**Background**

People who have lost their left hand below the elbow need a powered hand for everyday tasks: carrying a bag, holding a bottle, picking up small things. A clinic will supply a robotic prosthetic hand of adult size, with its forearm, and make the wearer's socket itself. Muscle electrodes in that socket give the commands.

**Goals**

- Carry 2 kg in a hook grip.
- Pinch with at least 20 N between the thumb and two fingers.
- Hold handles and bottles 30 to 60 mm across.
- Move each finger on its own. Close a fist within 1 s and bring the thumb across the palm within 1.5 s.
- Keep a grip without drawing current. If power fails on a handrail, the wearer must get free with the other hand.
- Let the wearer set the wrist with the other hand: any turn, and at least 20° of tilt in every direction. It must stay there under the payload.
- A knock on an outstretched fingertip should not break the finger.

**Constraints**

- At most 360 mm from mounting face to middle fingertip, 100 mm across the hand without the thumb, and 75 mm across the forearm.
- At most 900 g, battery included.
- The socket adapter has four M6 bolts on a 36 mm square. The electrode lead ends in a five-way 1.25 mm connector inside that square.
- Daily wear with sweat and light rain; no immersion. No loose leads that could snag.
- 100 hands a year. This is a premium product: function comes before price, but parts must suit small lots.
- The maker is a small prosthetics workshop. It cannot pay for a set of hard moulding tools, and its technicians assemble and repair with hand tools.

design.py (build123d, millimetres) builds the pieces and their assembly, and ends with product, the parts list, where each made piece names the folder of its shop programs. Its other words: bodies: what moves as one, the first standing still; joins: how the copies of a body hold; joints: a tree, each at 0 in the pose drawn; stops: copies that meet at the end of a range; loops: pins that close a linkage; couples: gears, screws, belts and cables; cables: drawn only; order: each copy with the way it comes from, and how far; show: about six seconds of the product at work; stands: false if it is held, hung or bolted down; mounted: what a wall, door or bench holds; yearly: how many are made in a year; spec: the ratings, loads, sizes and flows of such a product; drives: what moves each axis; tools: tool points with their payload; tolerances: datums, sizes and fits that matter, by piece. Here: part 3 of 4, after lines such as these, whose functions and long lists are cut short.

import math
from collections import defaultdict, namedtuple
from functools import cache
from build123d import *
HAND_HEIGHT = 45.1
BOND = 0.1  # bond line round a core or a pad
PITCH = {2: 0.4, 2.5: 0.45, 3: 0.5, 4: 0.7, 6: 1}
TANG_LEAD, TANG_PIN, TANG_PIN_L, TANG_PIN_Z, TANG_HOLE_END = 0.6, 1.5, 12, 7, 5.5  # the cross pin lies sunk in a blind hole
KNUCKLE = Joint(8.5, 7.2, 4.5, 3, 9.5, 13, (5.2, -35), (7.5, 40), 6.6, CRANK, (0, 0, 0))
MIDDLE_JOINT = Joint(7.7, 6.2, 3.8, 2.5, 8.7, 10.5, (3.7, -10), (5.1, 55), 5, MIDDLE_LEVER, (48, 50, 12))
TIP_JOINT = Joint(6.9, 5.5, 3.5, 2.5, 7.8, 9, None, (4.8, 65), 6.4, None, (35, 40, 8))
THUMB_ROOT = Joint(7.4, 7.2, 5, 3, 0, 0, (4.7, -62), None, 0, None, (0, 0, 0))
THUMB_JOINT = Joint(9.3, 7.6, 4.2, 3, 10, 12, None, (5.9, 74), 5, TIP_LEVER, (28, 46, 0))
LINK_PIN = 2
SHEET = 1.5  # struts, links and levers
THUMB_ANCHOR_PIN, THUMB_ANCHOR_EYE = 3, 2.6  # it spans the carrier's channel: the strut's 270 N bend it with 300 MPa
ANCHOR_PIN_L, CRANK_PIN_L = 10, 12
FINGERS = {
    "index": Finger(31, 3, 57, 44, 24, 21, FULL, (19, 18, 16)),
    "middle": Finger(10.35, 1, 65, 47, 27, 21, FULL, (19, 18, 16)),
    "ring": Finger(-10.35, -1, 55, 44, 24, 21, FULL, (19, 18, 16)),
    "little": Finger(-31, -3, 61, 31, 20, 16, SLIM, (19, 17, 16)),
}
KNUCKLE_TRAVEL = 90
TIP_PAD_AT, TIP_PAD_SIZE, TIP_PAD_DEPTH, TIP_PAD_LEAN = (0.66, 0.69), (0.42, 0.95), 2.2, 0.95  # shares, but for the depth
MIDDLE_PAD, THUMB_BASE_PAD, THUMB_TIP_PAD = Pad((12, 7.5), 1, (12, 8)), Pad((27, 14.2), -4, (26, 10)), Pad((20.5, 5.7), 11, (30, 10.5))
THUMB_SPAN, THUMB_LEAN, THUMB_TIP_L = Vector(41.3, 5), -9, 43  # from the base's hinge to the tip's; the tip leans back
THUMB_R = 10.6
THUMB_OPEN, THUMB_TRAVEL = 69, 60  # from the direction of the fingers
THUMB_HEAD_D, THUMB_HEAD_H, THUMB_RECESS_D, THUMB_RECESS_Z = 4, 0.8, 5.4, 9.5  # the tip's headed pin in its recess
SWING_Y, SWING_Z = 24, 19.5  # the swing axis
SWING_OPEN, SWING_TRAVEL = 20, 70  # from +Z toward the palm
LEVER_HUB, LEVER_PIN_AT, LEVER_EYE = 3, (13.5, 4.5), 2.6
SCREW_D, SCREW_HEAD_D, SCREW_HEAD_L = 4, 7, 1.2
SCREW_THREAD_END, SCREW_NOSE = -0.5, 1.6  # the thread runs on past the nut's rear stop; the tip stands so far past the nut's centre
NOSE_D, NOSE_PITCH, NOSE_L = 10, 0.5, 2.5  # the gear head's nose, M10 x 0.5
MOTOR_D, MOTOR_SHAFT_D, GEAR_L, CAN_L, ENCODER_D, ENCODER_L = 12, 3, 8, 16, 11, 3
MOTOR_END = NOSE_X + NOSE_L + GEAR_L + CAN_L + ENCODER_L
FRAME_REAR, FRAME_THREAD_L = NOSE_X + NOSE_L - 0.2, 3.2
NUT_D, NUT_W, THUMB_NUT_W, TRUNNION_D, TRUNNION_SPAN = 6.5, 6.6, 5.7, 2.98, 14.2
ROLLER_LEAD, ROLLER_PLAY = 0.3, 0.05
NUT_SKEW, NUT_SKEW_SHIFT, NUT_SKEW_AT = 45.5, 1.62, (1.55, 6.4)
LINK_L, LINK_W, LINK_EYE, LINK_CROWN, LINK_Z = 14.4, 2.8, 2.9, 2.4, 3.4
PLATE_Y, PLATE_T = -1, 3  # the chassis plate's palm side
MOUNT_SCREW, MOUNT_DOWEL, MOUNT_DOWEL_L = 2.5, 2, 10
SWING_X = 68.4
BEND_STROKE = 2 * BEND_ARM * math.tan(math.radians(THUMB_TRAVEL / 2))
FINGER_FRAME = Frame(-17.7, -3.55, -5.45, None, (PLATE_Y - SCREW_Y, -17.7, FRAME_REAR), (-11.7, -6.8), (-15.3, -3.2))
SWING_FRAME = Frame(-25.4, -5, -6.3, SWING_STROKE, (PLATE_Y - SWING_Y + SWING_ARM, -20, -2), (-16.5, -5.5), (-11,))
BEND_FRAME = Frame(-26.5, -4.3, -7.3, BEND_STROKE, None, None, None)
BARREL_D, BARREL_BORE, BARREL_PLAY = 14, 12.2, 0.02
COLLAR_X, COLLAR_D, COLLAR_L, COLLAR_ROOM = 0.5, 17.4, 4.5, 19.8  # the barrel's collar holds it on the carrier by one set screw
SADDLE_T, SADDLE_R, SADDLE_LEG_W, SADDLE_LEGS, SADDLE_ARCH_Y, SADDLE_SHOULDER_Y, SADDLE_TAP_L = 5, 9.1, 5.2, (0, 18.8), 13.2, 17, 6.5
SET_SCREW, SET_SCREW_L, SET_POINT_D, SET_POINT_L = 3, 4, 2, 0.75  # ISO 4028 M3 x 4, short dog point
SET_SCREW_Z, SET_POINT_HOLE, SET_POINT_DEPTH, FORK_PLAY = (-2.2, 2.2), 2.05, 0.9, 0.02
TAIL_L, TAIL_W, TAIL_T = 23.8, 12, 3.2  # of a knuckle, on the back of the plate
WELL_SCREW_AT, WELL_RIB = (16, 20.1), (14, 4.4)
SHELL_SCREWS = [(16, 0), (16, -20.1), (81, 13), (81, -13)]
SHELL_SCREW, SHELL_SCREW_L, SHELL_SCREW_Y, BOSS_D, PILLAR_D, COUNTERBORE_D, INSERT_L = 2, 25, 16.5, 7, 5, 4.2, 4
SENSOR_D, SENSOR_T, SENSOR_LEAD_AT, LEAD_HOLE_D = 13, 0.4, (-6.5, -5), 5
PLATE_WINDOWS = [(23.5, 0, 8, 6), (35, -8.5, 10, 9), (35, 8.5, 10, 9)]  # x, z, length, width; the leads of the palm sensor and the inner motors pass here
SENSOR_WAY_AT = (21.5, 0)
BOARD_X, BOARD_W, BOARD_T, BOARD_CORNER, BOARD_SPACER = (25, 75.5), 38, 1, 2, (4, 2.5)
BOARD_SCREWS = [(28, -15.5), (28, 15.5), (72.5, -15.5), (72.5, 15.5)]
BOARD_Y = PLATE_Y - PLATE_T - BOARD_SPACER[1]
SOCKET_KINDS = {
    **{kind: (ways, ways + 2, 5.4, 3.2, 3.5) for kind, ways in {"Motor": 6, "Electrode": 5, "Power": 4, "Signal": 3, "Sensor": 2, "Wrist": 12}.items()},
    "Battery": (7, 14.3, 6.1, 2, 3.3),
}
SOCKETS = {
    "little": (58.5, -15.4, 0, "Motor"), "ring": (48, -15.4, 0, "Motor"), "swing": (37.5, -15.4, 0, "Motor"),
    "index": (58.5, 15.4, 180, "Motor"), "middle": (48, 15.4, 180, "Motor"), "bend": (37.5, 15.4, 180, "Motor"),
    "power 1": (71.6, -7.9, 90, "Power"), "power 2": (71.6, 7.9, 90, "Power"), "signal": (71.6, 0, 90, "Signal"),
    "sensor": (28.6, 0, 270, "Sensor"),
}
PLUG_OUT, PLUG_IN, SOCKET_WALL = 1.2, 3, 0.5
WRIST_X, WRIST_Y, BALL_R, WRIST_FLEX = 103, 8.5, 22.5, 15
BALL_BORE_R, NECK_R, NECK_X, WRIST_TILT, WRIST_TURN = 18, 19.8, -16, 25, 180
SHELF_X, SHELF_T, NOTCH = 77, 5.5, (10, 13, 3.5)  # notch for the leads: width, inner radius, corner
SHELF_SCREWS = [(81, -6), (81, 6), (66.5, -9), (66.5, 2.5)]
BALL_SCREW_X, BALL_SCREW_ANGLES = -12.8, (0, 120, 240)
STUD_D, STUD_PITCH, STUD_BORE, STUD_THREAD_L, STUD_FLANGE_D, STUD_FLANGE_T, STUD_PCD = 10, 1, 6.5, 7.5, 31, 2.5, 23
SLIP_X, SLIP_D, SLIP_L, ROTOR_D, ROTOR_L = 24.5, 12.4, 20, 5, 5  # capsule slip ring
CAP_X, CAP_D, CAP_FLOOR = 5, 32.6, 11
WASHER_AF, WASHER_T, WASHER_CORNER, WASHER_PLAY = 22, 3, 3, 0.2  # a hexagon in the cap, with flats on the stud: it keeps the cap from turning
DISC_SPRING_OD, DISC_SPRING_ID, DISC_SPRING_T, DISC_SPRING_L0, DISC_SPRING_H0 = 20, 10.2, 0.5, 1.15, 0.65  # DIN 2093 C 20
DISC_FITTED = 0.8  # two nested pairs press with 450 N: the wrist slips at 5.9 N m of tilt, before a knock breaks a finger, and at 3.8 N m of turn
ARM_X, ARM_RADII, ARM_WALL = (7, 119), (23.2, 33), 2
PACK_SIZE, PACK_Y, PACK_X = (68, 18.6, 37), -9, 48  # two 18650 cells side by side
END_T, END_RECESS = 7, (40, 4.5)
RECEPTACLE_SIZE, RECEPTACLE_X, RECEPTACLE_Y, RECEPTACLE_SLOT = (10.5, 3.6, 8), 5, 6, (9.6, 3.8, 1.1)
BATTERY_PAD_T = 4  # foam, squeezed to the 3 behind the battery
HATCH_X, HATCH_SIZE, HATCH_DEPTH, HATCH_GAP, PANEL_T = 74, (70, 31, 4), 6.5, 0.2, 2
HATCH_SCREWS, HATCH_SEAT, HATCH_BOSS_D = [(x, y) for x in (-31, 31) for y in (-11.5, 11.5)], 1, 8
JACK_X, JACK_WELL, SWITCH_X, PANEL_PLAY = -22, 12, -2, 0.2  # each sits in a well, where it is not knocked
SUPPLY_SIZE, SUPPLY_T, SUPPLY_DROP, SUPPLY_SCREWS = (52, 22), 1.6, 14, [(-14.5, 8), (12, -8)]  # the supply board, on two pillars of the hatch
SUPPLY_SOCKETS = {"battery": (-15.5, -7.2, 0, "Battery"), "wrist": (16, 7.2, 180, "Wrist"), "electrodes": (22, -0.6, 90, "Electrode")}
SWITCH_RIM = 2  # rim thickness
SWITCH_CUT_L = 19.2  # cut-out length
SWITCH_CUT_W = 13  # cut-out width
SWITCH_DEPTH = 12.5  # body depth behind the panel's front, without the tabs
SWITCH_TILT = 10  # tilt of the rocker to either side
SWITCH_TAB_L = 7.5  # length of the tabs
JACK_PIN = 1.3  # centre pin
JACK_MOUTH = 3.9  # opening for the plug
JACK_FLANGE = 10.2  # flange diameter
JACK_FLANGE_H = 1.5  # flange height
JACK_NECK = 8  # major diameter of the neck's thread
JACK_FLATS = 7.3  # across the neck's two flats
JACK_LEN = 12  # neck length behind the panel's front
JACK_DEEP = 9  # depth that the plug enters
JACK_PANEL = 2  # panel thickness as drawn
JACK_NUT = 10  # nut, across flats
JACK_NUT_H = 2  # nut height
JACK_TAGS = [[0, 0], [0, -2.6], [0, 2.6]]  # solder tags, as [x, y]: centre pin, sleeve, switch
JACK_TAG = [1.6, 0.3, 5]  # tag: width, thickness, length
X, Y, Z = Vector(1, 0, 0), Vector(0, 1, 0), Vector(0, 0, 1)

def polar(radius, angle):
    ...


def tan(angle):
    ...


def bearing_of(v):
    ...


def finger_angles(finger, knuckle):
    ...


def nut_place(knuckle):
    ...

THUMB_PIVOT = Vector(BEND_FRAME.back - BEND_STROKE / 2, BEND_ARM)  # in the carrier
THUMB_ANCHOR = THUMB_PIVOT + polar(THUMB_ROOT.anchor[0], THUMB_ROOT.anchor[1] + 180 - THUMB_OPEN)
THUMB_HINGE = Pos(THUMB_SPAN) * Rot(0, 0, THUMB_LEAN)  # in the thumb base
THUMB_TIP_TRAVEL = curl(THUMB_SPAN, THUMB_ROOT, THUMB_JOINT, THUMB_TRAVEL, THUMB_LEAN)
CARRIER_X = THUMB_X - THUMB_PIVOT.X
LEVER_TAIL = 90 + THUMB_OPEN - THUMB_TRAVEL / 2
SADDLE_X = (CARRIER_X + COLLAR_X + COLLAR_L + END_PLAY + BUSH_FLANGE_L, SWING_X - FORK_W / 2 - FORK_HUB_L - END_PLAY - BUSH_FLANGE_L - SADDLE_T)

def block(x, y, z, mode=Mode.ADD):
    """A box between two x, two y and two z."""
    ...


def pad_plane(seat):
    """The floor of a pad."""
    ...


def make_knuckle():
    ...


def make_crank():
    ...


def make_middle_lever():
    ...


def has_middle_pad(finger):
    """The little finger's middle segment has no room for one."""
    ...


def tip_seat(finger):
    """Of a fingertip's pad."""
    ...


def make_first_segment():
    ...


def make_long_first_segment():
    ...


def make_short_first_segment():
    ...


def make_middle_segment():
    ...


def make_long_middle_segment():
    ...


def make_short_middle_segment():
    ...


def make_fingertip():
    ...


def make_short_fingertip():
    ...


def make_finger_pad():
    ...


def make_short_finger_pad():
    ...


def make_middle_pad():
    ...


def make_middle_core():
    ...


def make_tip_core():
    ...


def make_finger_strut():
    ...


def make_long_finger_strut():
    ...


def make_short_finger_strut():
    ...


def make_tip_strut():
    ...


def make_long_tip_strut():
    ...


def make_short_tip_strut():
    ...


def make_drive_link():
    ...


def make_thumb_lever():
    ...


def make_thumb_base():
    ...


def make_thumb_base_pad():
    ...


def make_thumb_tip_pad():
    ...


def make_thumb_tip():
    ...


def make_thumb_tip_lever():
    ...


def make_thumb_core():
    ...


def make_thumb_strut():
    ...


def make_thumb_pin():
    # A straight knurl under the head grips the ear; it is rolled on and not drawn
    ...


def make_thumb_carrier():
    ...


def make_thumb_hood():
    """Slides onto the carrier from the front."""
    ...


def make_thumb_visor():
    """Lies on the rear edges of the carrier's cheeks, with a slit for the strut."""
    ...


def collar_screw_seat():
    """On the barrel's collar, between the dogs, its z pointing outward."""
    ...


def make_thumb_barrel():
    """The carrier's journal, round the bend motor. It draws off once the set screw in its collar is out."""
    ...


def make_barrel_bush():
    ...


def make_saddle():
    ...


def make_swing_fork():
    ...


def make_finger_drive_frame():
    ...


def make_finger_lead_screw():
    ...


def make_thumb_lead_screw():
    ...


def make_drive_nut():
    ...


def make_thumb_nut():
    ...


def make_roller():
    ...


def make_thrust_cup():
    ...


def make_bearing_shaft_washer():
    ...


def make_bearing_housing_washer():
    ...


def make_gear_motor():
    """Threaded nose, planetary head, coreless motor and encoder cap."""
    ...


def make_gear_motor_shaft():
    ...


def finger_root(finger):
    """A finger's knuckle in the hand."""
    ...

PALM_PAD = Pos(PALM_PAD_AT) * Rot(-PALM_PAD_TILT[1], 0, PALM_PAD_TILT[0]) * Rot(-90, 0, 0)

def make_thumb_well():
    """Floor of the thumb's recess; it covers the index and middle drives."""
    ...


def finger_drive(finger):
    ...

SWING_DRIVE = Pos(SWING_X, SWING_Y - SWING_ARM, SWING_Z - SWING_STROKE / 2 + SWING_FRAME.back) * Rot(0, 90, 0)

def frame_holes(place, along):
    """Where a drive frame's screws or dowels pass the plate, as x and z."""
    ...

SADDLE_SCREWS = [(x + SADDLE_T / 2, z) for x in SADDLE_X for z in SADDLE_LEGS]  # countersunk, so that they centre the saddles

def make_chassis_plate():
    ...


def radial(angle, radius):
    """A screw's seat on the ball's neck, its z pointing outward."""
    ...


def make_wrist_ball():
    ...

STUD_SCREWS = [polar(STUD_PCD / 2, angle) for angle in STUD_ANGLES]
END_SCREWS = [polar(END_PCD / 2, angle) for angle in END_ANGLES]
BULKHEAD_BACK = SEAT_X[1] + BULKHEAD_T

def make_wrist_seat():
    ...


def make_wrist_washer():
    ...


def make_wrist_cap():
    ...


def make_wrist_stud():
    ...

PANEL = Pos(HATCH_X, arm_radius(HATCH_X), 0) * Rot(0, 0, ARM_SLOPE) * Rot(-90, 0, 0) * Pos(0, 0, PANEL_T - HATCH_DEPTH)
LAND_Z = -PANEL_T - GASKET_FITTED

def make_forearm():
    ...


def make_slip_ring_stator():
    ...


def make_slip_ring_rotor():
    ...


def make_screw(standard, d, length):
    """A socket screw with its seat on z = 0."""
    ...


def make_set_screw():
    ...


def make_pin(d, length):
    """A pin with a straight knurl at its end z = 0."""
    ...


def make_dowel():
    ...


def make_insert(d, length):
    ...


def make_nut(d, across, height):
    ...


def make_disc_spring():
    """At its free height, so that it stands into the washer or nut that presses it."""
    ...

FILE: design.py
def make_switch_rocker():
    r, slope = SWITCH_CUT_L / 2 - 1.3, math.tan(math.radians(SWITCH_TILT))
    top = SWITCH_RIM / 2 + 0.3  # height of the V's bottom above the pivot
    with BuildPart() as level:
        with BuildSketch(Plane.XZ):
            Circle(r)
            Polygon((0, top), (r, top + r * slope), (r, -2), (-r, -2), (-r, top + r * slope), align=None, mode=Mode.INTERSECT)
        extrude(amount=SWITCH_CUT_W / 2 - 1, both=True)
        with Locations(Location((0, 0, 0), (90, 0, 0))):
            Cylinder(0.6, SWITCH_CUT_W - 0.9)
        with BuildSketch(Plane(Location((0.55 * r, 0, top + 0.55 * r * slope), (0, -SWITCH_TILT, 0)))):
            Rectangle(r * 0.4, 0.6)  # I: on
        extrude(amount=-0.2, mode=Mode.SUBTRACT)
        with BuildSketch(Plane(Location((-0.55 * r, 0, top + 0.55 * r * slope), (0, SWITCH_TILT, 0)))):
            Circle(r * 0.2)  # O: off
            Circle(r * 0.2 - 0.5, mode=Mode.SUBTRACT)
        extrude(amount=-0.2, mode=Mode.SUBTRACT)
    with BuildPart() as rocker:
        with Locations(Location((0, 0, SWITCH_RIM / 2), (0, -SWITCH_TILT, 0))):
            add(level.part)
    return rocker.part


def make_jack_body():
    with BuildPart() as body:
        Cylinder(JACK_NECK / 2, JACK_LEN, align=(Align.CENTER, Align.CENTER, Align.MAX))
        Box(JACK_NECK, JACK_FLATS, 2 * JACK_LEN, mode=Mode.INTERSECT)  # two flats keep it from turning
        Cylinder(JACK_FLANGE / 2, JACK_FLANGE_H, align=(Align.CENTER, Align.CENTER, Align.MIN))
        chamfer(body.edges().group_by(Axis.Z)[-1], 0.5)
        with Locations((0, 0, JACK_FLANGE_H)):
            Cylinder(JACK_MOUTH / 2, JACK_DEEP, align=(Align.CENTER, Align.CENTER, Align.MAX), mode=Mode.SUBTRACT)
    return body.part


def make_jack_metal():
    wide, thick, long = JACK_TAG
    with BuildPart() as metal:
        with Locations((0, 0, JACK_FLANGE_H - JACK_DEEP)):
            Cylinder(JACK_PIN / 2, JACK_DEEP - 1, align=(Align.CENTER, Align.CENTER, Align.MIN))
        fillet(metal.edges().group_by(Axis.Z)[-1], 0.3 * JACK_PIN)
        for x, y in JACK_TAGS:
            with Locations((x, y, -JACK_LEN - long / 2)):
                Box(wide, thick, long)
            with Locations(Location((x, y, -JACK_LEN - 0.65 * long), (90, 0, 0))):
                Cylinder(0.28 * wide, 2, mode=Mode.SUBTRACT)  # wire eye
    return metal.part


def make_jack_nut():
    with BuildPart() as nut:
        with BuildSketch(Plane.XY.offset(-JACK_PANEL)):
            RegularPolygon(JACK_NUT / 2, 6, major_radius=False, rotation=30)
            Circle(JACK_NECK / 2 + 0.02, mode=Mode.SUBTRACT)
        extrude(amount=-JACK_NUT_H)
    return nut.part


@cache
def make_electrode_receptacle():
    """A keyed wire-to-wire housing, its mouth at x = 0."""
    length, height, width = RECEPTACLE_SIZE
    with BuildPart() as housing:
        block((-length, 0), (-height / 2, height / 2), (-width / 2, width / 2))
        block((-PLUG_IN - PLUG_OUT, 0), (SOCKET_WALL - height / 2, height / 2 - SOCKET_WALL), (SOCKET_WALL - width / 2, width / 2 - SOCKET_WALL), Mode.SUBTRACT)
        block((-PLUG_OUT, 0), (0, height / 2), (-SOCKET_WALL, SOCKET_WALL), Mode.SUBTRACT)
    return housing.part


# ================================================================ where every copy sits, and the order in which it gets there
AT, BODIES = defaultdict(list), defaultdict(list, forearm=[])
JOINS, JOINTS, STOPS, LOOPS, COUPLES, DRIVES, TOOLS = [], [], [], [], [], [], []
HAND = Pos(0, 0, HAND_HEIGHT)
WRIST = HAND * Pos(WRIST_X, WRIST_Y, 0)
ARM = WRIST * Rot(0, 0, WRIST_FLEX)
PLATE = HAND * Pos(0, PLATE_Y, 0) * Rot(90, 0, 0)
BOARD = HAND * Pos(0, BOARD_Y, 0) * Rot(90, 0, 0)
HATCH = ARM * PANEL
SUPPLY_BOARD = HATCH * Pos(0, 0, -SUPPLY_DROP) * Rot(180, 0, 0)
CARRIER = HAND * Pos(CARRIER_X, SWING_Y, SWING_Z) * Rot(90 - SWING_OPEN, 0, 0)
THUMB_BASE = CARRIER * Pos(THUMB_PIVOT) * Rot(0, 0, 180 - THUMB_OPEN)
ALONG_X = Rot(0, 90, 0)
WRIST_STILL = {"wrist.tilt": 0, "wrist.lean": 0, "wrist.turn": 0}  # friction holds it while the digits move
OPEN = {f"{name} knuckle": -finger.flex for name, finger in FINGERS.items()}  # the fingers open before the thumb crosses the palm


def spot(place, *at):
    return [round(v, 4) + 0.0 for v in (place * Pos(Vector(*at))).position]


def way(place, direction):
    return [round(v, 6) + 0.0 for v in (place * Pos(direction)).position - place.position]


def fit(piece, body, place, join=None, to=None):
    """Places one more copy of a piece on a body, and gives its name."""
    AT[piece].append(place)
    name = f"{piece}-{len(AT[piece])}"
    BODIES[body].append(name)
    if join:
        JOINS.append([name, to, join])
    return name


def put(copies, place=None, side=None, travel=None):
    """A step of the order: the copies come from that side of a place."""
    step = {"put": [copies] if isinstance(copies, str) else list(copies)}
    return step | {"from": way(place, side.normalized()), "travel": travel} if travel else step


def group(name, *steps):
    return {"group": name, "steps": list(steps)}


def hinge(name, on, moves, place, axis=Z, span=None, kind="hinge"):
    joint = {"name": name, "type": kind, "on": on, "moves": moves, "at": spot(place), "axis": way(place, axis)}
    if span:
        joint["range"] = [round(v, 2) for v in span]
    if span and on != "forearm":
        joint["after"] = WRIST_STILL | (OPEN if name.startswith(("thumb", "bend", "swing")) else {})
    JOINTS.append(joint)


def fit_pin(d, length, body, place, to):
    """A knurled pin, centred on a place and pressed into a copy from the side -z."""
    return fit(f"Pin {d} x {length}", body, place * Pos(0, 0, -length / 2), "press", to)


def between(start, end):
    """The place of a bar from one pin to another, in their common plane."""
    return start * Rot(0, 0, bearing_of((start.inverse() * end).position))


def fit_drive(name, on, place, pieces, nut_x, nut_span):
    """Gear motor, thrust bearing, lead screw and nut in a frame. Gives the nut, the motor's two parts and the steps that fit all but the nut."""
    spindle, (screw_piece, nut_piece) = f"{name} screw", pieces
    screw = fit(screw_piece, spindle, place)
    washers = [fit("Bearing shaft washer", spindle, place), fit("Bearing housing washer", on, place)]
    cup = fit("Thrust cup", on, place)
    motor = [fit("Gear motor", on, place), fit("Gear motor shaft", spindle, place)]
    nut = fit(nut_piece, f"{name} nut", place * Pos(nut_x, 0, 0))
    hinge(spindle, on, spindle, place, X)
    hinge(f"{name} nut", on, f"{name} nut", place * Pos(nut_x, 0, 0), X, [x - nut_x for x in nut_span], "slide")
    COUPLES.append({"follows": spindle, "drive": f"{name} nut", "ratio": round(-360 / PITCH[SCREW_D], 3), "between": [screw, nut]})
    steps = [
        group(f"{name} spindle", put(screw), put(washers, place, -X, 30)),
        put(f"@{name} spindle", place, X, 40),
        put(cup, place, X, 10),
        put(motor, place, X, 10),
    ]
    return nut, motor, steps


def fit_thumb_drive(name, on, place, frame, frame_copy, nut_x):
    """A drive whose nut carries two rollers between the ends of a closed track. Gives the motor's two parts and all the steps."""
    span = frame.back - frame.stroke, frame.back
    nut, motor, steps = fit_drive(name, on, place, ("Thumb lead screw", "Thumb nut"), nut_x, span)
    seats = [place * Pos(nut_x, 0, 0) * Rot(turn, 0, 0) * Pos(0, 0, THUMB_NUT_W / 2 + ROLLER_PLAY) for turn in (0, 180)]
    STOPS.extend({"joint": f"{name} nut", "at": round(x - nut_x, 2), "between": [nut, frame_copy]} for x in span)
    inward = math.copysign(1, sum(span) / 2 - nut_x)
    swing = {"at": spot(place, nut_x + inward * NUT_SKEW_AT[0], 0, NUT_SKEW_AT[1]), "axis": way(place, -inward * Y), "angle": NUT_SKEW}
    aside = NUT_SKEW_SHIFT * Z
    entry = [*([-aside, -5.5 * X] if inward > 0 else [-12 * X]), inward * aside - 3 * X, -TRUNNION_SPAN * X]
    return motor, [
        put(frame_copy),
        group(f"{name} slider", put(nut), *[put(fit("Roller", f"{name} nut", seat), seat, Z, 5) for seat in seats]),
        {"put": [f"@{name} slider"], "turn": swing, "path": [way(place, move) for move in entry]},
        *steps,
    ]


def fit_levers(joint, piece, body, place, segment):
    """The two levers of a joint, pinned and bonded in its outer segment. Gives the copies and the steps."""
    # The cross pin is pressed while the epoxy is wet, with waxed setting pins in the hinge's bore and in the eyes; these stay in until it has cured.
    levers = [fit(piece, body, place * Pos(0, 0, z), "glue", segment) for z in (-joint.lug_w / 2, joint.lug_w / 2 - SHEET)]
    seat = place * Pos(Vector(joint.lever.pin)) * Rot(90 + 90 * joint.lever.side, 0, 0)
    pin = fit_pin(TANG_PIN, TANG_PIN_L, body, seat * Pos(0, 0, TANG_PIN_L / 2 - TANG_PIN_Z), segment)
    return levers, [put(segment), put(levers, place, -X, joint.lever.tang[2] + joint.ear + 1), put(pin, seat, -Z, TANG_PIN_L + 4)]


def fit_joint(joint, names, bodies, places, span, seat, pin_piece, strut_piece, anchor):
    """A coupled joint: its core glued into the inner segment, the outer segment on its pin, and the strut that drives it."""
    (core_piece, segment_piece, lever_piece), (base, inner, outer), (core_place, place) = names, bodies, places
    lug, link = place * Pos(polar(*joint.lug)), f"{outer} strut"
    ball = fit(core_piece, inner, core_place, "glue", seat)
    segment = fit(segment_piece, outer, place)
    levers, lever_steps = fit_levers(joint, lever_piece, outer, place, segment) if joint.lever else ([], [])
    pin = fit(pin_piece[0], outer, place * Pos(0, 0, pin_piece[1]), "press", segment)
    lug_pin = fit_pin(LINK_PIN, int(joint.lug_w), outer, lug, [*levers, segment][0])
    bar_place = between(anchor, lug)
    bar_copy = fit(strut_piece, link, bar_place * Pos(0, 0, -SHEET / 2))
    hinge(outer, inner, outer, place, Z, span)
    hinge(link, base, link, anchor)
    LOOPS.append({"between": [link, outer], "at": spot(lug), "axis": way(lug, Z)})
    return ball, segment, lever_steps, pin, lug_pin, bar_copy, bar_place


def fit_mount(place, frame, grips_pin, under, screw_length):
    """The dowels and screws that hold a drive frame, from the back of the plate."""
    seats = lambda along: [PLATE * Pos(x, z, PLATE_T + under) for x, z in frame_holes(place, along)]
    dowels = [fit("Dowel", "hand", seat * Pos(0, 0, -MOUNT_DOWEL_L), "press", grips_pin) for seat in seats(frame.dowels)]
    screws = [fit(f"Button screw M2.5 x {screw_length}", "hand", seat) for seat in seats(frame.screws)]
    return [put(dowels, PLATE, Z, 12), *[put(screw, PLATE, Z, 12) for screw in screws]]


def fit_pad(piece, seat, body, place, segment):
    """Bonds a pad in its segment. Gives the copy and the step."""
    floor = place * pad_plane(seat).location
    pad = fit(piece, body, floor, "glue", segment)
    return pad, put(pad, floor, Z, 5)


def fit_finger(name, finger):
    """One finger with its drive. Gives the steps that build both and set them on the chassis."""
    size = {"middle": "long ", "little": "short "}.get(name, "")
    kind, end_kind = (lambda piece: (size + piece).capitalize()), (lambda piece: (size.replace("long ", "") + piece).capitalize())
    first, middle, tip = (f"{name} {part}" for part in ("knuckle", "middle joint", "tip joint"))
    angles, ends = finger_angles(finger, finger.flex), finger_angles(finger, KNUCKLE_TRAVEL)
    spans = [(-angle, end - angle) for angle, end in zip(angles, ends)]
    root, drive = HAND * finger_root(finger), HAND * finger_drive(finger)
    first_place = root * Rot(0, 0, angles[0])
    middle_seat = first_place * Pos(finger.first, 0, 0)
    middle_place = middle_seat * Rot(0, 0, angles[1])
    tip_core_place = middle_place * Pos(finger.middle, 0, 0)
    tip_place = tip_core_place * Rot(0, 0, angles[2])
    anchors = root * Pos(polar(*KNUCKLE.anchor)), middle_seat * Pos(polar(*MIDDLE_JOINT.anchor))
    crank = first_place * Pos(polar(*KNUCKLE.lug))
    pins = [(f"Pin {j.pin} x {length}", -length / 2) for j, length in zip((KNUCKLE, MIDDLE_JOINT, TIP_JOINT), finger.pins)]

    knuckle = fit("Knuckle", "hand", root)
    segment = fit(kind("first segment"), first, first_place)
    cranks, crank_steps = fit_levers(KNUCKLE, "Crank", first, first_place, segment)
    pin = fit_pin(KNUCKLE.pin, finger.pins[0], first, first_place, segment)
    drive_pin = fit_pin(LINK_PIN, CRANK_PIN_L, first, crank * Pos(0, 0, LINK_Z + SHEET + BOND - CRANK_PIN_L / 2), segment)
    hinge(first, "hand", first, root, Z, spans[0])  # an empty fist ends a few degrees sooner, on the palm or the ball of the thumb
    STOPS.append({"joint": first, "at": -finger.flex, "between": [cranks[0], knuckle]})
    core_1, segment_1, lever_steps, pin_1, lug_pin_1, strut_1, bar_1 = fit_joint(MIDDLE_JOINT, ("Middle core", kind("middle segment"), "Middle lever"), ("hand", first, middle), (middle_seat, middle_place), spans[1], segment, pins[1], kind("finger strut"), anchors[0])
    core_2, segment_2, _, pin_2, lug_pin_2, strut_2, bar_2 = fit_joint(TIP_JOINT, ("Tip core", end_kind("fingertip"), None), (first, middle, tip), (tip_core_place, tip_place), spans[2], segment_1, pins[2], kind("tip strut"), anchors[1])
    anchor_pins = fit_pin(LINK_PIN, ANCHOR_PIN_L, "hand", anchors[0], knuckle), fit_pin(LINK_PIN, ANCHOR_PIN_L, first, anchors[1], core_1)
    pad, pad_step = fit_pad(end_kind("finger pad"), tip_seat(finger), tip, tip_place, segment_2)
    middle_pad_steps = [fit_pad("Middle pad", MIDDLE_PAD, middle, middle_place, segment_1)[1]] if has_middle_pad(finger) else []

    frame = fit("Finger drive frame", "hand", drive)
    nut_x = nut_place(finger.flex)
    nut, motor, drive_steps = fit_drive(name, "hand", drive, ("Finger lead screw", "Drive nut"), nut_x, (nut_place(0), nut_place(KNUCKLE_TRAVEL)))
    link_place = between(drive * Pos(nut_x, 0, 0), crank)
    links = [fit("Drive link", f"{name} links", link_place * Pos(0, 0, z)) for z in (LINK_Z, -LINK_Z - SHEET)]
    hinge(f"{name} links", f"{name} nut", f"{name} links", link_place)
    LOOPS.append({"between": [f"{name} links", first], "at": spot(crank), "axis": way(crank, Z)})
    DRIVES.append({"joint": first, "by": motor, "rated": 0.7, "peak": 1.4, "speed": 120})  # means over the crank's swing: the peak runs from 1.2 open to 1.6
    TOOLS.append({"on": pad, "at": spot(AT[end_kind("finger pad")][-1], 0, 0, TIP_PAD_DEPTH), "payload_kg": 0.5})
    return [
        group(
            f"{name} drive",
            put(frame),
            *drive_steps,
            group(f"{name} slider", put(nut), put(links[0], drive, Z, 5), put(links[1], drive, -Z, 5)),
            put(f"@{name} slider", drive, -X, 20),
        ),
        put(f"@{name} drive", HAND, Y, 20),
        group(
            f"{name} finger",
            put(knuckle),
            put(strut_1, bar_1, X, 15),
            put(anchor_pins[0], root, -Z, 15),
            group(f"{name} first", *crank_steps),
            put(f"@{name} first", bar_1, X, finger.first + 12),
            put(pin, root, -Z, 22),
            put(core_1, first_place, X, 22),
            put(strut_2, bar_2, X, 15),
            put(anchor_pins[1], root, -Z, 16),
            group(f"{name} middle", *lever_steps, *middle_pad_steps),
            {"put": [f"@{name} middle"], "path": [way(middle_place, 2.5 * X), way(bar_2, 3 * X + 0.5 * Y), way(bar_2, (finger.middle + 8) * X)]},
            put([pin_1, lug_pin_1], root, -Z, 20),
            put(core_2, middle_place, X, 20),
            put(segment_2, tip_place, X, 12),
            put([pin_2, lug_pin_2], root, -Z, 18),
            pad_step,
        ),
        put(f"@{name} finger", root, X, 30),
        *fit_mount(finger_drive(finger), FINGER_FRAME, knuckle, TAIL_T, 10),
        put(drive_pin, root, -Z, 18),
    ]


def fit_thumb(plate):
    """The thumb on its carrier, with both its drives. Gives the steps that build it and set it on the chassis."""
    pivot, base_place = CARRIER * Pos(THUMB_PIVOT), THUMB_BASE
    tip_place, anchor = base_place * THUMB_HINGE, CARRIER * Pos(THUMB_ANCHOR)
    swing_axis = HAND * Pos(SWING_X, SWING_Y, SWING_Z) * ALONG_X
    fork_place, swing_drive = swing_axis * Rot(0, 0, SWING_TRAVEL / 2), HAND * SWING_DRIVE

    carrier = fit("Thumb carrier", "thumb swing", CARRIER)
    barrel = fit("Thumb barrel", "thumb swing", fork_place)  # its dogs take the torque
    collar_seat = fork_place * collar_screw_seat()
    collar_screw = fit("Set screw", "thumb swing", collar_seat * Pos(0, 0, (BARREL_BORE - BARREL_PLAY - COLLAR_D) / 2 - SET_POINT_L + SET_SCREW_L))
    fork = fit("Swing fork", "thumb swing", fork_place)
    set_screws = [fit("Set screw", "thumb swing", fork_place * Pos(BARREL_D / 2 - SET_POINT_L + SET_SCREW_L, 0, z) * ALONG_X) for z in SET_SCREW_Z]
    hinge("thumb swing", "hand", "thumb swing", swing_axis, -Z, (0, SWING_TRAVEL))
    saddle_steps = []
    for x, turn, shift in zip(SADDLE_X, (0, 180), (0, SADDLE_T)):
        seat = HAND * Pos(x, SWING_Y, SWING_Z) * ALONG_X
        bush_place = seat * Pos(0, 0, shift) * Rot(turn, 0, 0)
        saddle = fit("Saddle", "hand", seat)
        bush = fit("Barrel bush", "hand", bush_place, "press", saddle)
        saddle_steps += [group(saddle.lower(), put(saddle), put(bush, bush_place, -Z, 8)), put(f"@{saddle.lower()}", HAND, X, 42)]

    base = fit("Thumb base", "thumb bend", base_place)
    levers = [fit("Thumb lever", "thumb bend", base_place * Pos(0, 0, z)) for z in (LINK_Z, -LINK_Z - SHEET)]
    root_pin = fit_pin(THUMB_ROOT.pin, 20, "thumb bend", base_place, base)
    lever_pin = fit_pin(LINK_PIN, 20, "thumb bend", base_place * Pos(Vector(LEVER_PIN_AT)), base)
    anchor_pin = fit_pin(THUMB_ANCHOR_PIN, 14, "thumb swing", anchor, carrier)
    hood, visor = (fit(piece, "thumb swing", CARRIER, "glue", carrier) for piece in ("Thumb hood", "Thumb visor"))  # the hood is set in silicone, so that it can be pulled off for greasing
    hinge("thumb bend", "thumb swing", "thumb bend", pivot, Z, (0, THUMB_TRAVEL))
    ball, tip, lever_steps, pin, lug_pin, strut_copy, bar_place = fit_joint(THUMB_JOINT, ("Thumb core", "Thumb tip", "Thumb tip lever"), ("thumb swing", "thumb bend", "thumb tip joint"), (tip_place, tip_place), (0, THUMB_TIP_TRAVEL), base, ("Thumb pin", THUMB_RECESS_Z), "Thumb strut", anchor)
    _, base_pad_step = fit_pad("Thumb base pad", THUMB_BASE_PAD, "thumb bend", base_place, base)
    pad, tip_pad_step = fit_pad("Thumb tip pad", THUMB_TIP_PAD, "thumb tip joint", tip_place, tip)

    bend_x = THUMB_PIVOT.X - BEND_STROKE / 2
    bend_motor, bend_steps = fit_thumb_drive("bend", "thumb swing", CARRIER, BEND_FRAME, carrier, bend_x)
    tail = polar(1, LEVER_TAIL)
    LOOPS.append({"between": ["thumb bend", "bend nut"], "type": "slot", "at": spot(CARRIER, bend_x, 0, 0), "axis": way(CARRIER, Z), "along": way(base_place, tail)})
    frame = fit("Swing drive frame", "hand", swing_drive)
    swing_motor, swing_steps = fit_thumb_drive("swing", "hand", swing_drive, SWING_FRAME, frame, SWING_FRAME.back)
    LOOPS.append({"between": ["thumb swing", "swing nut"], "type": "slot", "at": spot(swing_drive, SWING_FRAME.back, 0, 0), "axis": way(HAND, X), "along": way(fork_place, -Y)})
    DRIVES.append({"joint": "thumb bend", "by": bend_motor, "rated": 1.5, "peak": 3.0, "speed": 52})
    DRIVES.append({"joint": "thumb swing", "by": swing_motor, "rated": 0.9, "peak": 1.8, "speed": 61})  # toward the palm the screw pushes on its bronze cup, which costs a third of its force
    TOOLS.append({"on": pad, "at": spot(tip_place, 0.66 * THUMB_TIP_L, 0.69 * THUMB_R, 0), "payload_kg": 0.5})
    saddle_screws = [fit("Countersunk screw M2.5 x 8", "hand", PLATE * Pos(x, z, PLATE_T)) for x, z in SADDLE_SCREWS]
    return [
        group(
            "thumb",
            *bend_steps,
            put(barrel, HAND, X, 40),
            put(collar_screw, collar_seat, Z, 6),
            put(levers, base_place, -tail, 30),
            put(strut_copy, bar_place, X, 10),
            put(anchor_pin, CARRIER, -Z, 16),
            put(visor, CARRIER, Y, 15),
            put(base, base_place, Vector(LEVER_PIN_AT), 55),
            put([root_pin, lever_pin], CARRIER, -Z, 24),
            put(hood, CARRIER, -X, 30),
            put(ball, tip_place, X, 24),
            group("thumb tip", *lever_steps),
            put("@thumb tip", tip_place, X, 18),
            put(pin, tip_place, Z, 22),
            put(lug_pin, tip_place, -Z, 16),
            base_pad_step,
            tip_pad_step,
            *saddle_steps,
            put(fork, HAND, X, 15),
            put(set_screws, fork_place, X, 6),
            group("swing drive", *swing_steps),
            put("@swing drive", fork_place, -Y, 20),
        ),
        {"put": ["@thumb"], "path": [way(HAND, 16 * Y), way(HAND, 90 * X)]},
        *fit_mount(SWING_DRIVE, SWING_FRAME, plate, 0, 8),
        put(saddle_screws, PLATE, Z, 10),
    ]


def socket_seat(name):
    """On the control board or the supply board."""
    board, thickness, (x, y, facing, _) = (BOARD, BOARD_T, SOCKETS[name]) if name in SOCKETS else (SUPPLY_BOARD, SUPPLY_T, SUPPLY_SOCKETS[name])
    return board * Pos(x, y, thickness) * Rot(0, 0, facing)


def fit_sockets(table, body, board):
    """A board's sockets. Gives their copies, and for each the step that pushes its plug in."""
    sockets = {name: fit(f"{kind} socket", body, socket_seat(name), "solder", board) for name, (*_, kind) in table.items()}
    plugs = {name: fit(f"{kind} plug", body, socket_seat(name), "press", sockets[name]) for name, (*_, kind) in table.items()}  # each is held by its latch
    return list(sockets.values()), {name: put(plug, socket_seat(name), -Y, PLUG_IN + 1) for name, plug in plugs.items()}


def fit_chassis():
    """The plate with fingers, thumb, wrist adapter and board. Gives that group, and the steps that plug in each lead."""
    plate = fit("Chassis plate", "hand", PLATE)
    fingers = [fit_finger(name, finger) for name, finger in FINGERS.items()]
    well = fit("Thumb well", "hand", HAND)
    well_insert = fit("Insert M2", "hand", PLATE * Pos(*WELL_SCREW_AT, 0), "press", well)  # knurled and melted in
    well_screw = fit("Cap screw M2 x 6", "hand", PLATE * Pos(*WELL_SCREW_AT, PLATE_T))
    thumb = fit_thumb(plate)
    adapter = fit("Wrist adapter", "hand", WRIST)
    shelf_screws = [fit("Button screw M3 x 8", "hand", PLATE * Pos(x, z, PLATE_T)) for x, z in SHELF_SCREWS]
    spacers = [fit("Board spacer", "hand", PLATE * Pos(x, z, PLATE_T)) for x, z in BOARD_SCREWS]
    board = fit("Control board", "hand", BOARD)
    board_screws = [fit("Cap screw M2 x 6", "hand", BOARD * Pos(x, z, BOARD_T)) for x, z in BOARD_SCREWS]
    sockets, plug_steps = fit_sockets(SOCKETS, "hand", board)
    chassis = group(
        "chassis",
        put(plate),
        *[step for steps in fingers[::-1] for step in steps],
        group("well", put(well), put(well_insert, PLATE, Z, 6)),
        put("@well", HAND, Y, 25),
        put(well_screw, PLATE, Z, 8),
        *thumb,
        put(adapter, HAND, X, 28),
        put(shelf_screws, PLATE, Z, 10),
        put(spacers, PLATE, Z, 6),
        group("board", put(board), put(sockets, BOARD, Z, 5)),
        put("@board", PLATE, Z, 10),
        put(board_screws, PLATE, Z, 8),
        *[plug_steps[name] for name, (*_, kind) in SOCKETS.items() if kind == "Motor"],
    )
    return chassis, plug_steps


def fit_shells(sensor_step):
    """The palm goes on first, so that its sensor's lead can be drawn through the plate and plugged in before the back covers the board."""
    back, palm = fit("Back shell", "hand", HAND), fit("Palm shell", "hand", HAND)
    seats = [HAND * Pos(x, 0, z) * Rot(-90, 0, 0) for x, z in SHELL_SCREWS]
    inserts = [fit("Insert M2", "hand", seat * Pos(0, 0, PLATE_Y - PLATE_T), "press", back) for seat in seats]  # knurled and melted in
    screws = [fit("Cap screw M2 x 25", "hand", seat * Pos(0, 0, SHELL_SCREW_Y)) for seat in seats]
    sensor, pad = (fit(piece, "hand", HAND * PALM_PAD, "glue", palm) for piece in ("Palm sensor", "Palm pad"))
    return [
        group("palm", put(palm), put(sensor, PALM_PAD, Z, 6), put(pad, PALM_PAD, Z, 6)),
        {"put": ["@palm"], "path": [way(HAND, move) for move in (23.5 * Y, 13 * X + 6 * Y, 30 * Y)]},
        sensor_step,
        group("back", put(back), put(inserts, HAND, Y, 20)),
        put("@back", HAND, -Y, 30),
        put(screws, HAND, Y, 40),
    ]


def fit_wrist():
    """The ball is clamped between the seat and the cap by four disc springs on the hollow stud; a keyed washer keeps the cap, the springs and the nut still."""
    forearm, seat, stud = (fit(piece, "forearm", ARM) for piece in ("Forearm", "Wrist seat", "Wrist stud"))
    cap, ball = fit("Wrist cap", "forearm", ARM), fit("Wrist ball", "hand", WRIST)
    washer_x, pair = CAP_FLOOR - WASHER_T, DISC_FITTED + DISC_SPRING_T
    washer = fit("Wrist washer", "forearm", ARM * Pos(washer_x, 0, 0) * ALONG_X)
    nests = [(90, DISC_SPRING_T), (90, 0), (-90, 0), (-90, DISC_SPRING_T)]
    discs = [fit("Disc spring", "forearm", ARM * Pos(washer_x - pair, 0, 0) * Rot(0, turn, 0) * Pos(0, 0, z)) for turn, z in nests]
    nut = fit("Wrist nut", "forearm", ARM * Pos(washer_x - 2 * pair, 0, 0) * Rot(0, -90, 0))
    screws = [fit("Cap screw M3 x 12", "forearm", ARM * Pos(BULKHEAD_BACK + STUD_FLANGE_T, at.X, at.Y) * ALONG_X) for at in STUD_SCREWS]
    slip_ring = [fit("Slip ring stator", "forearm", ARM * Pos(SLIP_X, 0, 0), "glue", stud), fit("Slip ring rotor", "slip ring", ARM * Pos(SLIP_X, 0, 0))]  # set in silicone, so that it can be pulled out
    lean = round(math.sqrt(WRIST_TILT**2 - WRIST_FLEX**2))  # the hand tilts within a cone about the forearm and turns without end
    JOINTS.append({"name": "wrist", "type": "ball", "on": "forearm", "moves": "hand", "at": spot(WRIST), "axis": way(ARM, X), "holds_by": [ball, cap],
                   "range": {"tilt": [-lean, lean], "lean": [WRIST_FLEX - WRIST_TILT, WRIST_FLEX + WRIST_TILT], "turn": [-WRIST_TURN, WRIST_TURN]}})
    hinge("slip ring", "forearm", "slip ring", ARM * Pos(SLIP_X, 0, 0), X)  # its own leads turn the rotor with the hand
    return [
        put(forearm),
        put(seat, ARM, -X, 25),
        put(ball, ARM, -X, 20),
        put(cap, WRIST, -X, 38),
        *[put(copy, ARM, -X, 32) for copy in (washer, *discs)],
        group("stud", put(stud), put(slip_ring, ARM, X, 18)),
        put("@stud", ARM, X, ARM_X[1] + 2),
        put(screws, ARM, X, ARM_X[1] - 20),
        put(nut, ARM, -X, 30),
    ]


def fit_hatch(forearm):
    """Charging socket, switch and supply board are built on the hatch, and plugged to their leads before it goes in."""
    jack, switch = HATCH * Pos(JACK_X, 0, 0), HATCH * Pos(SWITCH_X, 0, 0)
    hatch, gasket = fit("Hatch", "forearm", HATCH), fit("Hatch gasket", "forearm", HATCH * Pos(0, 0, LAND_Z))
    switch_parts = [fit("Switch housing", "forearm", switch, "snap", hatch), fit("Switch rocker", "rocker", switch)]
    hinge("switch", "forearm", "rocker", switch * Pos(0, 0, SWITCH_RIM / 2), Y, (0, 2 * SWITCH_TILT))
    *socket, socket_nut = (fit(f"Jack {part}", "forearm", jack) for part in ("body", "metal", "nut"))
    board = fit("Supply board", "forearm", SUPPLY_BOARD)
    JOINS.extend([tags, board, "solder"] for tags in (switch_parts[0], socket[1]))
    sockets, plug_steps = fit_sockets(SUPPLY_SOCKETS, "forearm", board)
    board_inserts = [fit("Insert M2", "forearm", SUPPLY_BOARD * Pos(x, y, 0), "press", hatch) for x, y in SUPPLY_SCREWS]  # knurled and melted in
    board_screws = [fit("Cap screw M2 x 6", "forearm", SUPPLY_BOARD * Pos(x, y, SUPPLY_T)) for x, y in SUPPLY_SCREWS]
    inserts = [fit("Insert M2", "forearm", HATCH * Pos(x, y, LAND_Z), "press", forearm) for x, y in HATCH_SCREWS]  # knurled and melted in
    screws = [fit("Cap screw M2 x 6", "forearm", HATCH * Pos(x, y, HATCH_SEAT - PANEL_T)) for x, y in HATCH_SCREWS]
    return [
        put(inserts, HATCH, Z, 12),
        put(gasket, HATCH, Z, 10),
        group(
            "hatch",
            put(hatch),
            put(board_inserts, HATCH, -Z, 6),
            put(socket, jack, Z, 24),
            put(socket_nut, jack, -Z, 17),
            put(switch_parts, switch, Z, SWITCH_DEPTH + SWITCH_TAB_L + 6),
            group("supply", put(board), put(sockets, SUPPLY_BOARD, Z, 5)),
            put("@supply", HATCH, -Z, 10),
            put(board_screws, HATCH, -Z, 8),
            *plug_steps.values(),
        ),
        put("@hatch", HATCH, Z, 28),
        put(screws, HATCH, Z, 10),
    ]


def fit_supply():
    """The battery and the end plate, then the hatch."""
    forearm, end = "Forearm-1", ARM * Pos(ARM_X[1], 0, 0)
    battery = fit("Battery", "forearm", ARM * Pos(PACK_X, 0, 0))
    plate = fit("End plate", "forearm", end)
    pad = fit("Battery pad", "forearm", end * Pos(-BATTERY_PAD_T, PACK_Y, 0) * ALONG_X, "glue", plate)
    receptacle = fit("Electrode receptacle", "forearm", end * Pos(RECEPTACLE_X, RECEPTACLE_Y, 0), "glue", plate)
    inserts = [fit("Insert M3", "forearm", end * Pos(0, at.X, at.Y) * ALONG_X, "press", forearm) for at in END_SCREWS]  # knurled and melted in
    screws = [fit("Countersunk screw M3 x 12", "forearm", end * Pos(END_T, at.X, at.Y) * ALONG_X) for at in END_SCREWS]
    return [
        put(inserts, ARM, X, 8),
        put(battery, ARM, X, PACK_SIZE[0] + 5),
        group("end", put(plate), put(pad, ARM, -X, 5), put(receptacle, ARM, -X, END_T)),
        put("@end", ARM, X, 15),
        put(screws, ARM, X, 14),
        *fit_hatch(forearm),
    ]


def fit_all():
    """The wrist's three plugs pass the stud's bore one by one, and go into the board once the chassis is on the wrist."""
    wrist, (chassis, plug_steps) = fit_wrist(), fit_chassis()
    return [
        *wrist,
        chassis,
        put("@chassis", HAND, -X, 10),
        *[put(fit("Countersunk screw M2.5 x 6", "hand", seat), seat, Z, 8) for seat in (WRIST * radial(angle, NECK_R) for angle in BALL_SCREW_ANGLES)],
        *[plug_steps[name] for name in WRIST_LEADS],
        *fit_shells(plug_steps["sensor"]),
        *fit_supply(),
    ]


# Screws in metal, the gear heads' noses and the wrist nut are set with medium thread locker; lead screws, bearings, tracks and forks are greased.
# Both boards are given a conformal coat against sweat and rain, with their sockets masked.
WRIST_LEADS = {"power 1": "red plastic", "signal": "grey plastic", "power 2": "red plastic"}
ORDER = fit_all()

# ================================================================ wiring
RIBBON_T, WIRE_D, LEAD_BEND = 0.6, 1.3, 3.5  # the bend's radius in diameters
NEAR_PLATE, NEAR_BOARD = PLATE_Y - PLATE_T - 0.7, BOARD_Y + 0.7  # the two levels at which ribbons run under the board


def on(body, place, *points):
    return [(body, Vector(spot(place, *point))) for point in points]


def lead(d, finish, corners):
    """A cable by way of corners, each on a body, and rounded there."""
    ways = [(b - a).normalized() for (_, a), (_, b) in zip(corners, corners[1:])]
    through = [(*corners[0], ways[0])]
    for (body, point), before, after in zip(corners[1:], ways, ways[1:]):
        reach = LEAD_BEND * d * tan(before.get_angle(after) / 2)
        through += [(body, point - before * reach, before), (body, point + after * reach, after)]
    through.append((*corners[-1], ways[-1]))
    return {"d": d, "finish": finish, "through": [[body, spot(Pos(), point), way(Pos(), direction)] for body, point, direction in through]}


def plug_back(name, across=0.0, out=0.0):
    """Where a lead enters its plug, in the hand or in the forearm."""
    frame, table = (HAND, SOCKETS) if name in SOCKETS else (ARM, SUPPLY_SOCKETS)
    *_, height, mouth = SOCKET_KINDS[table[name][3]]
    return Vector(spot(frame.inverse() * socket_seat(name), across, -mouth - PLUG_OUT - out, height / 2))


def curl_into(name):
    """From under the board, round its edge and into a socket."""
    turn = plug_back(name, out=2.8)
    return [(turn.X, NEAR_PLATE, turn.Z / 2), (turn.X, NEAR_PLATE, turn.Z), turn, plug_back(name)]


def encoder_exit(place):
    return Vector(spot(place, MOTOR_END - ENCODER_L / 2, -ENCODER_D / 2, 0))


def finger_lead(name, finger):
    start = encoder_exit(finger_drive(finger))
    if abs(start.Z) > BOARD_W / 2:  # round the plate's edge
        corners = [(start.X, PLATE_Y - PLATE_T, start.Z), plug_back(name, out=3.5), plug_back(name)]
    else:  # forward under the motor, and through a window
        x, y = PLATE_WINDOWS[1][0] + 2, PLATE_Y + RIBBON_T
        corners = [(start.X - 1, y, start.Z), (x, y, start.Z), (x, NEAR_PLATE, start.Z), *curl_into(name)]
    return lead(RIBBON_T, "grey plastic", on("hand", HAND, start, *corners))


def swing_lead():
    start = encoder_exit(SWING_DRIVE)
    corners = [start, (start.X, PLATE_Y, start.Z), (start.X, NEAR_BOARD, -23), (64, NEAR_BOARD, -14), (48, NEAR_BOARD, -11), *curl_into("swing")]
    return lead(RIBBON_T, "grey plastic", on("hand", HAND, *corners))


def bend_lead():
    """Leaves the motor on the swing axis, so that it only twists."""
    corners = [(78, SWING_Y, SWING_Z), (78, 10, 23), (78, NEAR_BOARD, 22), (64, NEAR_BOARD, 17.5), (48, NEAR_BOARD, 11), *curl_into("bend")]
    return lead(RIBBON_T, "grey plastic", on("thumb swing", CARRIER, (MOTOR_END, 0, 0)) + on("hand", HAND, *corners))


def sensor_lead():
    (x, z), end = SENSOR_WAY_AT, plug_back("sensor")
    start = on("hand", HAND * PALM_PAD, (-5.2, -3.6, -SENSOR_T), (*SENSOR_LEAD_AT, -4.2))
    return lead(RIBBON_T, "black plastic", start + on("hand", HAND, (x, 14.6, z), (x, end.Y, z), end))


def wrist_wire(name, finish):
    """From a plug on the control board through the adapter's notch and the hollow stud, whose mouth is the wrist's centre, to the slip ring's rotor."""
    start, notch_y = plug_back(name), WRIST_Y - (NOTCH[1] + BALL_BORE_R) / 2
    z = 1.5 * start.Z / SOCKETS["power 2"][1]
    hand = on("hand", HAND, start, start + 2 * X, (WRIST_X + NECK_X - 2, notch_y, 2 * z), (WRIST_X - 5.5, notch_y, z))
    return lead(WIRE_D, finish, hand + on("slip ring", ARM, (-5.7, 0, z), (SLIP_X - ROTOR_L, 0, z)))


def stator_wire(finish, side):
    """From the slip ring's stator along the pack, and back in a loop that lets the hatch be lifted out."""
    z, turn, plug = 1.6 * side, plug_back("wrist", 4 * side, 9 - 1.6 * side), plug_back("wrist", 4 * side)
    bight = LOOP_X - 1.6 * side
    return lead(WIRE_D, finish, on("forearm", ARM, (SLIP_X + SLIP_L, WIRE_Y, z), (bight, WIRE_Y, z), (bight, turn.Y, turn.Z), turn, plug))


def pack_wire(finish, side):
    """From the pack's far end forward to its plug, long enough for the hatch to be lifted out."""
    x, turn, plug = LOOP_X - 4 - 1.6 * side, plug_back("battery", -4.5 * side, 7 - 1.6 * side), plug_back("battery", -4.5 * side)
    return lead(WIRE_D, finish, on("forearm", ARM, (x, PACK_TOP, -6), (x, turn.Y, -6), (x, turn.Y, turn.Z), turn, plug))


def electrode_lead():
    """From the end plate's receptacle to the supply board, in a loop that lets the hatch be lifted out."""
    back, turn = ARM_X[1] + RECEPTACLE_X - RECEPTACLE_SIZE[0], plug_back("electrodes", out=5)
    bight = [(back - 2.5, RECEPTACLE_Y, 0), (back - 2.5, RECEPTACLE_Y, -20), (turn.X, turn.Y, -20)]
    return lead(RIBBON_T, "grey plastic", on("forearm", ARM, (back, RECEPTACLE_Y, 0), *bight, turn, plug_back("electrodes")))


PACK_TOP, LOOP_X = PACK_Y + PACK_SIZE[1] / 2, 108
WIRE_Y, COLOURS = PACK_TOP + 1.5, {1: "red plastic", 0: "grey plastic", -1: "black plastic"}
# Rails. 7.4 V, 8 A: from the two-cell pack (protected at 10 A) through the supply board's fuse, the rocker switch, which cuts all drives, a transistor that opens
#   while the charger is plugged in, and four ways of the slip ring each for plus and minus, to the control board's J7 and J8, which are wired alike.
#   3.3 V, 60 mA: from the control board's regulator, for the controller, encoders and palm sensor. 5 V, 10 mA: from the supply board's own regulator, for the electrodes.
#   10 V, 0.5 A: from the charging socket through a resettable fuse and a diode, so that its pin is dead, to the charger, which reads the pack's thermistor.
# Motors (2.8 ohms), each with its encoder on the same six-way ribbon: index, middle, ring, little, thumb bend and swing on J1 to J6, each with a driver of its own, U3 to U8.
#   The controller reads each motor's current and sets the drivers' limit, 1.47 A at most, which is 215 N at the nut; it lowers the limit as a finger closes, so that its pad presses with 20 N at most.
#   From the fingers' currents as they close it also tells how hard the thumb's base is pressed.
#   Five digits at the limit draw 6 A from the pack; the swing rests while they grip. The lead screws lock themselves: no brakes, and no current while a grip is held.
#   Homing: after a start nothing moves until the wearer signals "open". Each drive then breaks away at the full 1.47 A (a screw loosens with under half of what tightened it),
#   and after one turn runs on at a quarter of it and a fifth of its speed, so that the rotor's momentum cannot jam the screw on its stop.
#   Each stall is tried again at the full limit for 50 ms: only one that outlasts this is the metal stop, and zeroes the encoder.
#   On a low pack the buzzer sounds, and the hand only opens.
# Palm sensor: a two-way ribbon to J10. Muscle electrodes: from the end plate's receptacle by a five-way ribbon to the supply board's J4, through its dividers and three ways of the slip ring, with a ground of their own, to J9.
CABLES = [
    *[finger_lead(name, finger) for name, finger in FINGERS.items()],
    swing_lead(),
    bend_lead(),
    sensor_lead(),
    *[wrist_wire(name, finish) for name, finish in WRIST_LEADS.items()],
    *[stator_wire(finish, side) for side, finish in COLOURS.items()],
    *[pack_wire(finish, -side) for side, finish in COLOURS.items()],
    electrode_lead(),
]


# ================================================================ the list of pieces
def thread(male, d, pitch, start, end):
    return {"male": male, "d": d, "pitch": pitch, "from": list(start), "to": list(end)}


def made(material, finish, *pieces, **more):
    return {piece: {"folder": piece.lower().replace(" ", "_"), "material": material, "finish": finish, **more} for piece in pieces}


def bought(name, finish, material, grams, **more):
    return {"bought": name, "finish": finish, "material": material, "grams": grams, **more}


def sized(piece, sizes=("", "Long ", "Short ")):
    return [(size + piece).capitalize() for size in sizes]


def screw_thread(tip):
    return [thread(True, SCREW_D, PITCH[SCREW_D], (tip, 0, 0), (SCREW_THREAD_END, 0, 0))]


NOSE_THREAD = [thread(False, NOSE_D, NOSE_PITCH, (FRAME_REAR, 0, 0), (FRAME_REAR - FRAME_THREAD_L, 0, 0))]
GEAR_MOTOR = "coreless DC planetary gear motor 12 mm, 25:1, 7.4 V, 0.75 A rated, 2.8 ohm, 1200 rpm, hexagon shaft, with encoder"
THRUST_BEARING = "thrust ball bearing F4-9M, 4 x 9 x 4, 640 N static"
SLIP_RING = "capsule slip ring 12.4 x 20, 12 ways, 2 A each"
SWITCH = "rectangular rocker switch 21 x 15, cut-out 19.2 x 13, 1-pole, 10 A, sealed"
CHARGING_SOCKET = "DC barrel socket, panel 3.5 x 1.35, M8, switched, 12 V 1 A"
CONNECTORS = {kind: f"Molex Pico-Clasp 1.0 mm, {ways} ways, 2 A each" for kind, (ways, *_) in SOCKET_KINDS.items()} | {"Battery": "Molex Pico-Lock 1.5 mm, 7 ways, 3 A each"}
STANDARDS = {"Cap screw ": "ISO4762 ", "Button screw ": "ISO7380 ", "Countersunk screw ": "ISO10642 "}
SWING_HOLDS = 2.2  # N m, against the fingers in a key grip
THUMBS_UP = {f"{name} knuckle": 0 for name in FINGERS}

if __name__ == "__main__":
    assembly = Compound(children=[
        *[place * make_forearm() for place in AT["Forearm"]],  # Forearm
        *[place * make_wrist_seat() for place in AT["Wrist seat"]],  # Wrist seat
        *[place * make_wrist_stud() for place in AT["Wrist stud"]],  # Wrist stud
        *[place * make_wrist_cap() for place in AT["Wrist cap"]],  # Wrist cap
        *[place * make_wrist_ball() for place in AT["Wrist ball"]],  # Wrist ball
        *[place * make_wrist_washer() for place in AT["Wrist washer"]],  # Wrist washer
        *[place * make_disc_spring() for place in AT["Disc spring"]],  # Disc spring
        *[place * make_nut(STUD_D, 16, 5) for place in AT["Wrist nut"]],  # Wrist nut
        *[place * make_screw("ISO4762", 3, 12) for place in AT["Cap screw M3 x 12"]],  # Cap screw M3 x 12
        *[place * make_slip_ring_stator() for place in AT["Slip ring stator"]],  # Slip ring stator
        *[place * make_slip_ring_rotor() for place in AT["Slip ring rotor"]],  # Slip ring rotor
        *[place * make_chassis_plate() for place in AT["Chassis plate"]],  # Chassis plate
        *[place * make_knuckle() for place in AT["Knuckle"]],  # Knuckle
        *[place * make_first_segment() for place in AT["First segment"]],  # First segment
        *[place * make_crank() for place in AT["Crank"]],  # Crank
        *[place * make_pin(1.5, 12) for place in AT["Pin 1.5 x 12"]],  # Pin 1.5 x 12
        *[place * make_pin(3, 20) for place in AT["Pin 3 x 20"]],  # Pin 3 x 20
        *[place * make_pin(2, 12) for place in AT["Pin 2 x 12"]],  # Pin 2 x 12
        *[place * make_middle_core() for place in AT["Middle core"]],  # Middle core
        *[place * make_middle_segment() for place in AT["Middle segment"]],  # Middle segment
        *[place * make_middle_lever() for place in AT["Middle lever"]],  # Middle lever
        *[place * make_middle_pad() for place in AT["Middle pad"]],  # Middle pad
        *[place * make_pin(2, 5) for place in AT["Pin 2 x 5"]],  # Pin 2 x 5
        *[place * make_pin(2.5, 18) for place in AT["Pin 2.5 x 18"]],  # Pin 2.5 x 18
        *[place * make_pin(2, 6) for place in AT["Pin 2 x 6"]],  # Pin 2 x 6
        *[place * make_finger_strut() for place in AT["Finger strut"]],  # Finger strut
        *[place * make_tip_core() for place in AT["Tip core"]],  # Tip core
        *[place * make_fingertip() for place in AT["Fingertip"]],  # Fingertip
        *[place * make_pin(2.5, 16) for place in AT["Pin 2.5 x 16"]],  # Pin 2.5 x 16
        *[place * make_tip_strut() for place in AT["Tip strut"]],  # Tip strut
        *[place * make_pin(2, 10) for place in AT["Pin 2 x 10"]],  # Pin 2 x 10
        *[place * make_finger_pad() for place in AT["Finger pad"]],  # Finger pad
        *[place * make_finger_drive_frame() for place in AT["Finger drive frame"]],  # Finger drive frame
        *[place * make_finger_lead_screw() for place in AT["Finger lead screw"]],  # Finger lead screw
        *[place * make_bearing_shaft_washer() for place in AT["Bearing shaft washer"]],  # Bearing shaft washer
        *[place * make_bearing_housing_washer() for place in AT["Bearing housing washer"]],  # Bearing housing washer
        *[place * make_thrust_cup() for place in AT["Thrust cup"]],  # Thrust cup
        *[place * make_gear_motor() for place in AT["Gear motor"]],  # Gear motor
        *[place * make_gear_motor_shaft() for place in AT["Gear motor shaft"]],  # Gear motor shaft
        *[place * make_drive_nut() for place in AT["Drive nut"]],  # Drive nut
        *[place * make_drive_link() for place in AT["Drive link"]],  # Drive link
        *[place * make_dowel() for place in AT["Dowel"]],  # Dowel
        *[place * make_screw("ISO7380", 2.5, 10) for place in AT["Button screw M2.5 x 10"]],  # Button screw M2.5 x 10
        *[place * make_long_first_segment() for place in AT["Long first segment"]],  # Long first segment
        *[place * make_long_middle_segment() for place in AT["Long middle segment"]],  # Long middle segment
        *[place * make_long_finger_strut() for place in AT["Long finger strut"]],  # Long finger strut
        *[place * make_long_tip_strut() for place in AT["Long tip strut"]],  # Long tip strut
        *[place * make_short_first_segment() for place in AT["Short first segment"]],  # Short first segment
        *[place * make_pin(3, 19) for place in AT["Pin 3 x 19"]],  # Pin 3 x 19
        *[place * make_short_middle_segment() for place in AT["Short middle segment"]],  # Short middle segment
        *[place * make_pin(2.5, 17) for place in AT["Pin 2.5 x 17"]],  # Pin 2.5 x 17
        *[place * make_short_finger_strut() for place in AT["Short finger strut"]],  # Short finger strut
        *[place * make_short_fingertip() for place in AT["Short fingertip"]],  # Short fingertip
        *[place * make_short_tip_strut() for place in AT["Short tip strut"]],  # Short tip strut
        *[place * make_short_finger_pad() for place in AT["Short finger pad"]],  # Short finger pad
        *[place * make_thumb_well() for place in AT["Thumb well"]],  # Thumb well
        *[place * make_insert(2, INSERT_L) for place in AT["Insert M2"]],  # Insert M2
        *[place * make_screw("ISO4762", 2, 6) for place in AT["Cap screw M2 x 6"]],  # Cap screw M2 x 6
        *[place * make_thumb_carrier() for place in AT["Thumb carrier"]],  # Thumb carrier
        *[place * make_thumb_barrel() for place in AT["Thumb barrel"]],  # Thumb barrel
        *[place * make_swing_fork() for place in AT["Swing fork"]],  # Swing fork
        *[place * make_set_screw() for place in AT["Set screw"]],  # Set screw
        *[place * make_saddle() for place in AT["Saddle"]],  # Saddle
        *[place * make_barrel_bush() for place in AT["Barrel bush"]],  # Barrel bush
        *[place * make_thumb_base() for place in AT["Thumb base"]],  # Thumb base
        *[place * make_thumb_lever() for place in AT["Thumb lever"]],  # Thumb lever
        *[place * make_pin(2, 20) for place in AT["Pin 2 x 20"]],  # Pin 2 x 20
        *[place * make_pin(3, 14) for place in AT["Pin 3 x 14"]],  # Pin 3 x 14
        *[place * make_thumb_hood() for place in AT["Thumb hood"]],  # Thumb hood
        *[place * make_thumb_visor() for place in AT["Thumb visor"]],  # Thumb visor
        *[place * make_thumb_core() for place in AT["Thumb core"]],  # Thumb core
        *[place * make_thumb_tip() for place in AT["Thumb tip"]],  # Thumb tip
        *[place * make_thumb_base_pad() for place in AT["Thumb base pad"]],  # Thumb base pad
        *[place * make_thumb_tip_pad() for place in AT["Thumb tip pad"]],  # Thumb tip pad
        *[place * make_thumb_tip_lever() for place in AT["Thumb tip lever"]],  # Thumb tip lever
        *[place * make_thumb_pin() for place in AT["Thumb pin"]],  # Thumb pin
        *[place * make_thumb_strut() for place in AT["Thumb strut"]],  # Thumb strut
        *[place * make_thumb_lead_screw() for place in AT["Thumb lead screw"]],  # Thumb lead screw
        *[place * make_thumb_nut() for place in AT["Thumb nut"]],  # Thumb nut
        *[place * make_roller() for place in AT["Roller"]],  # Roller
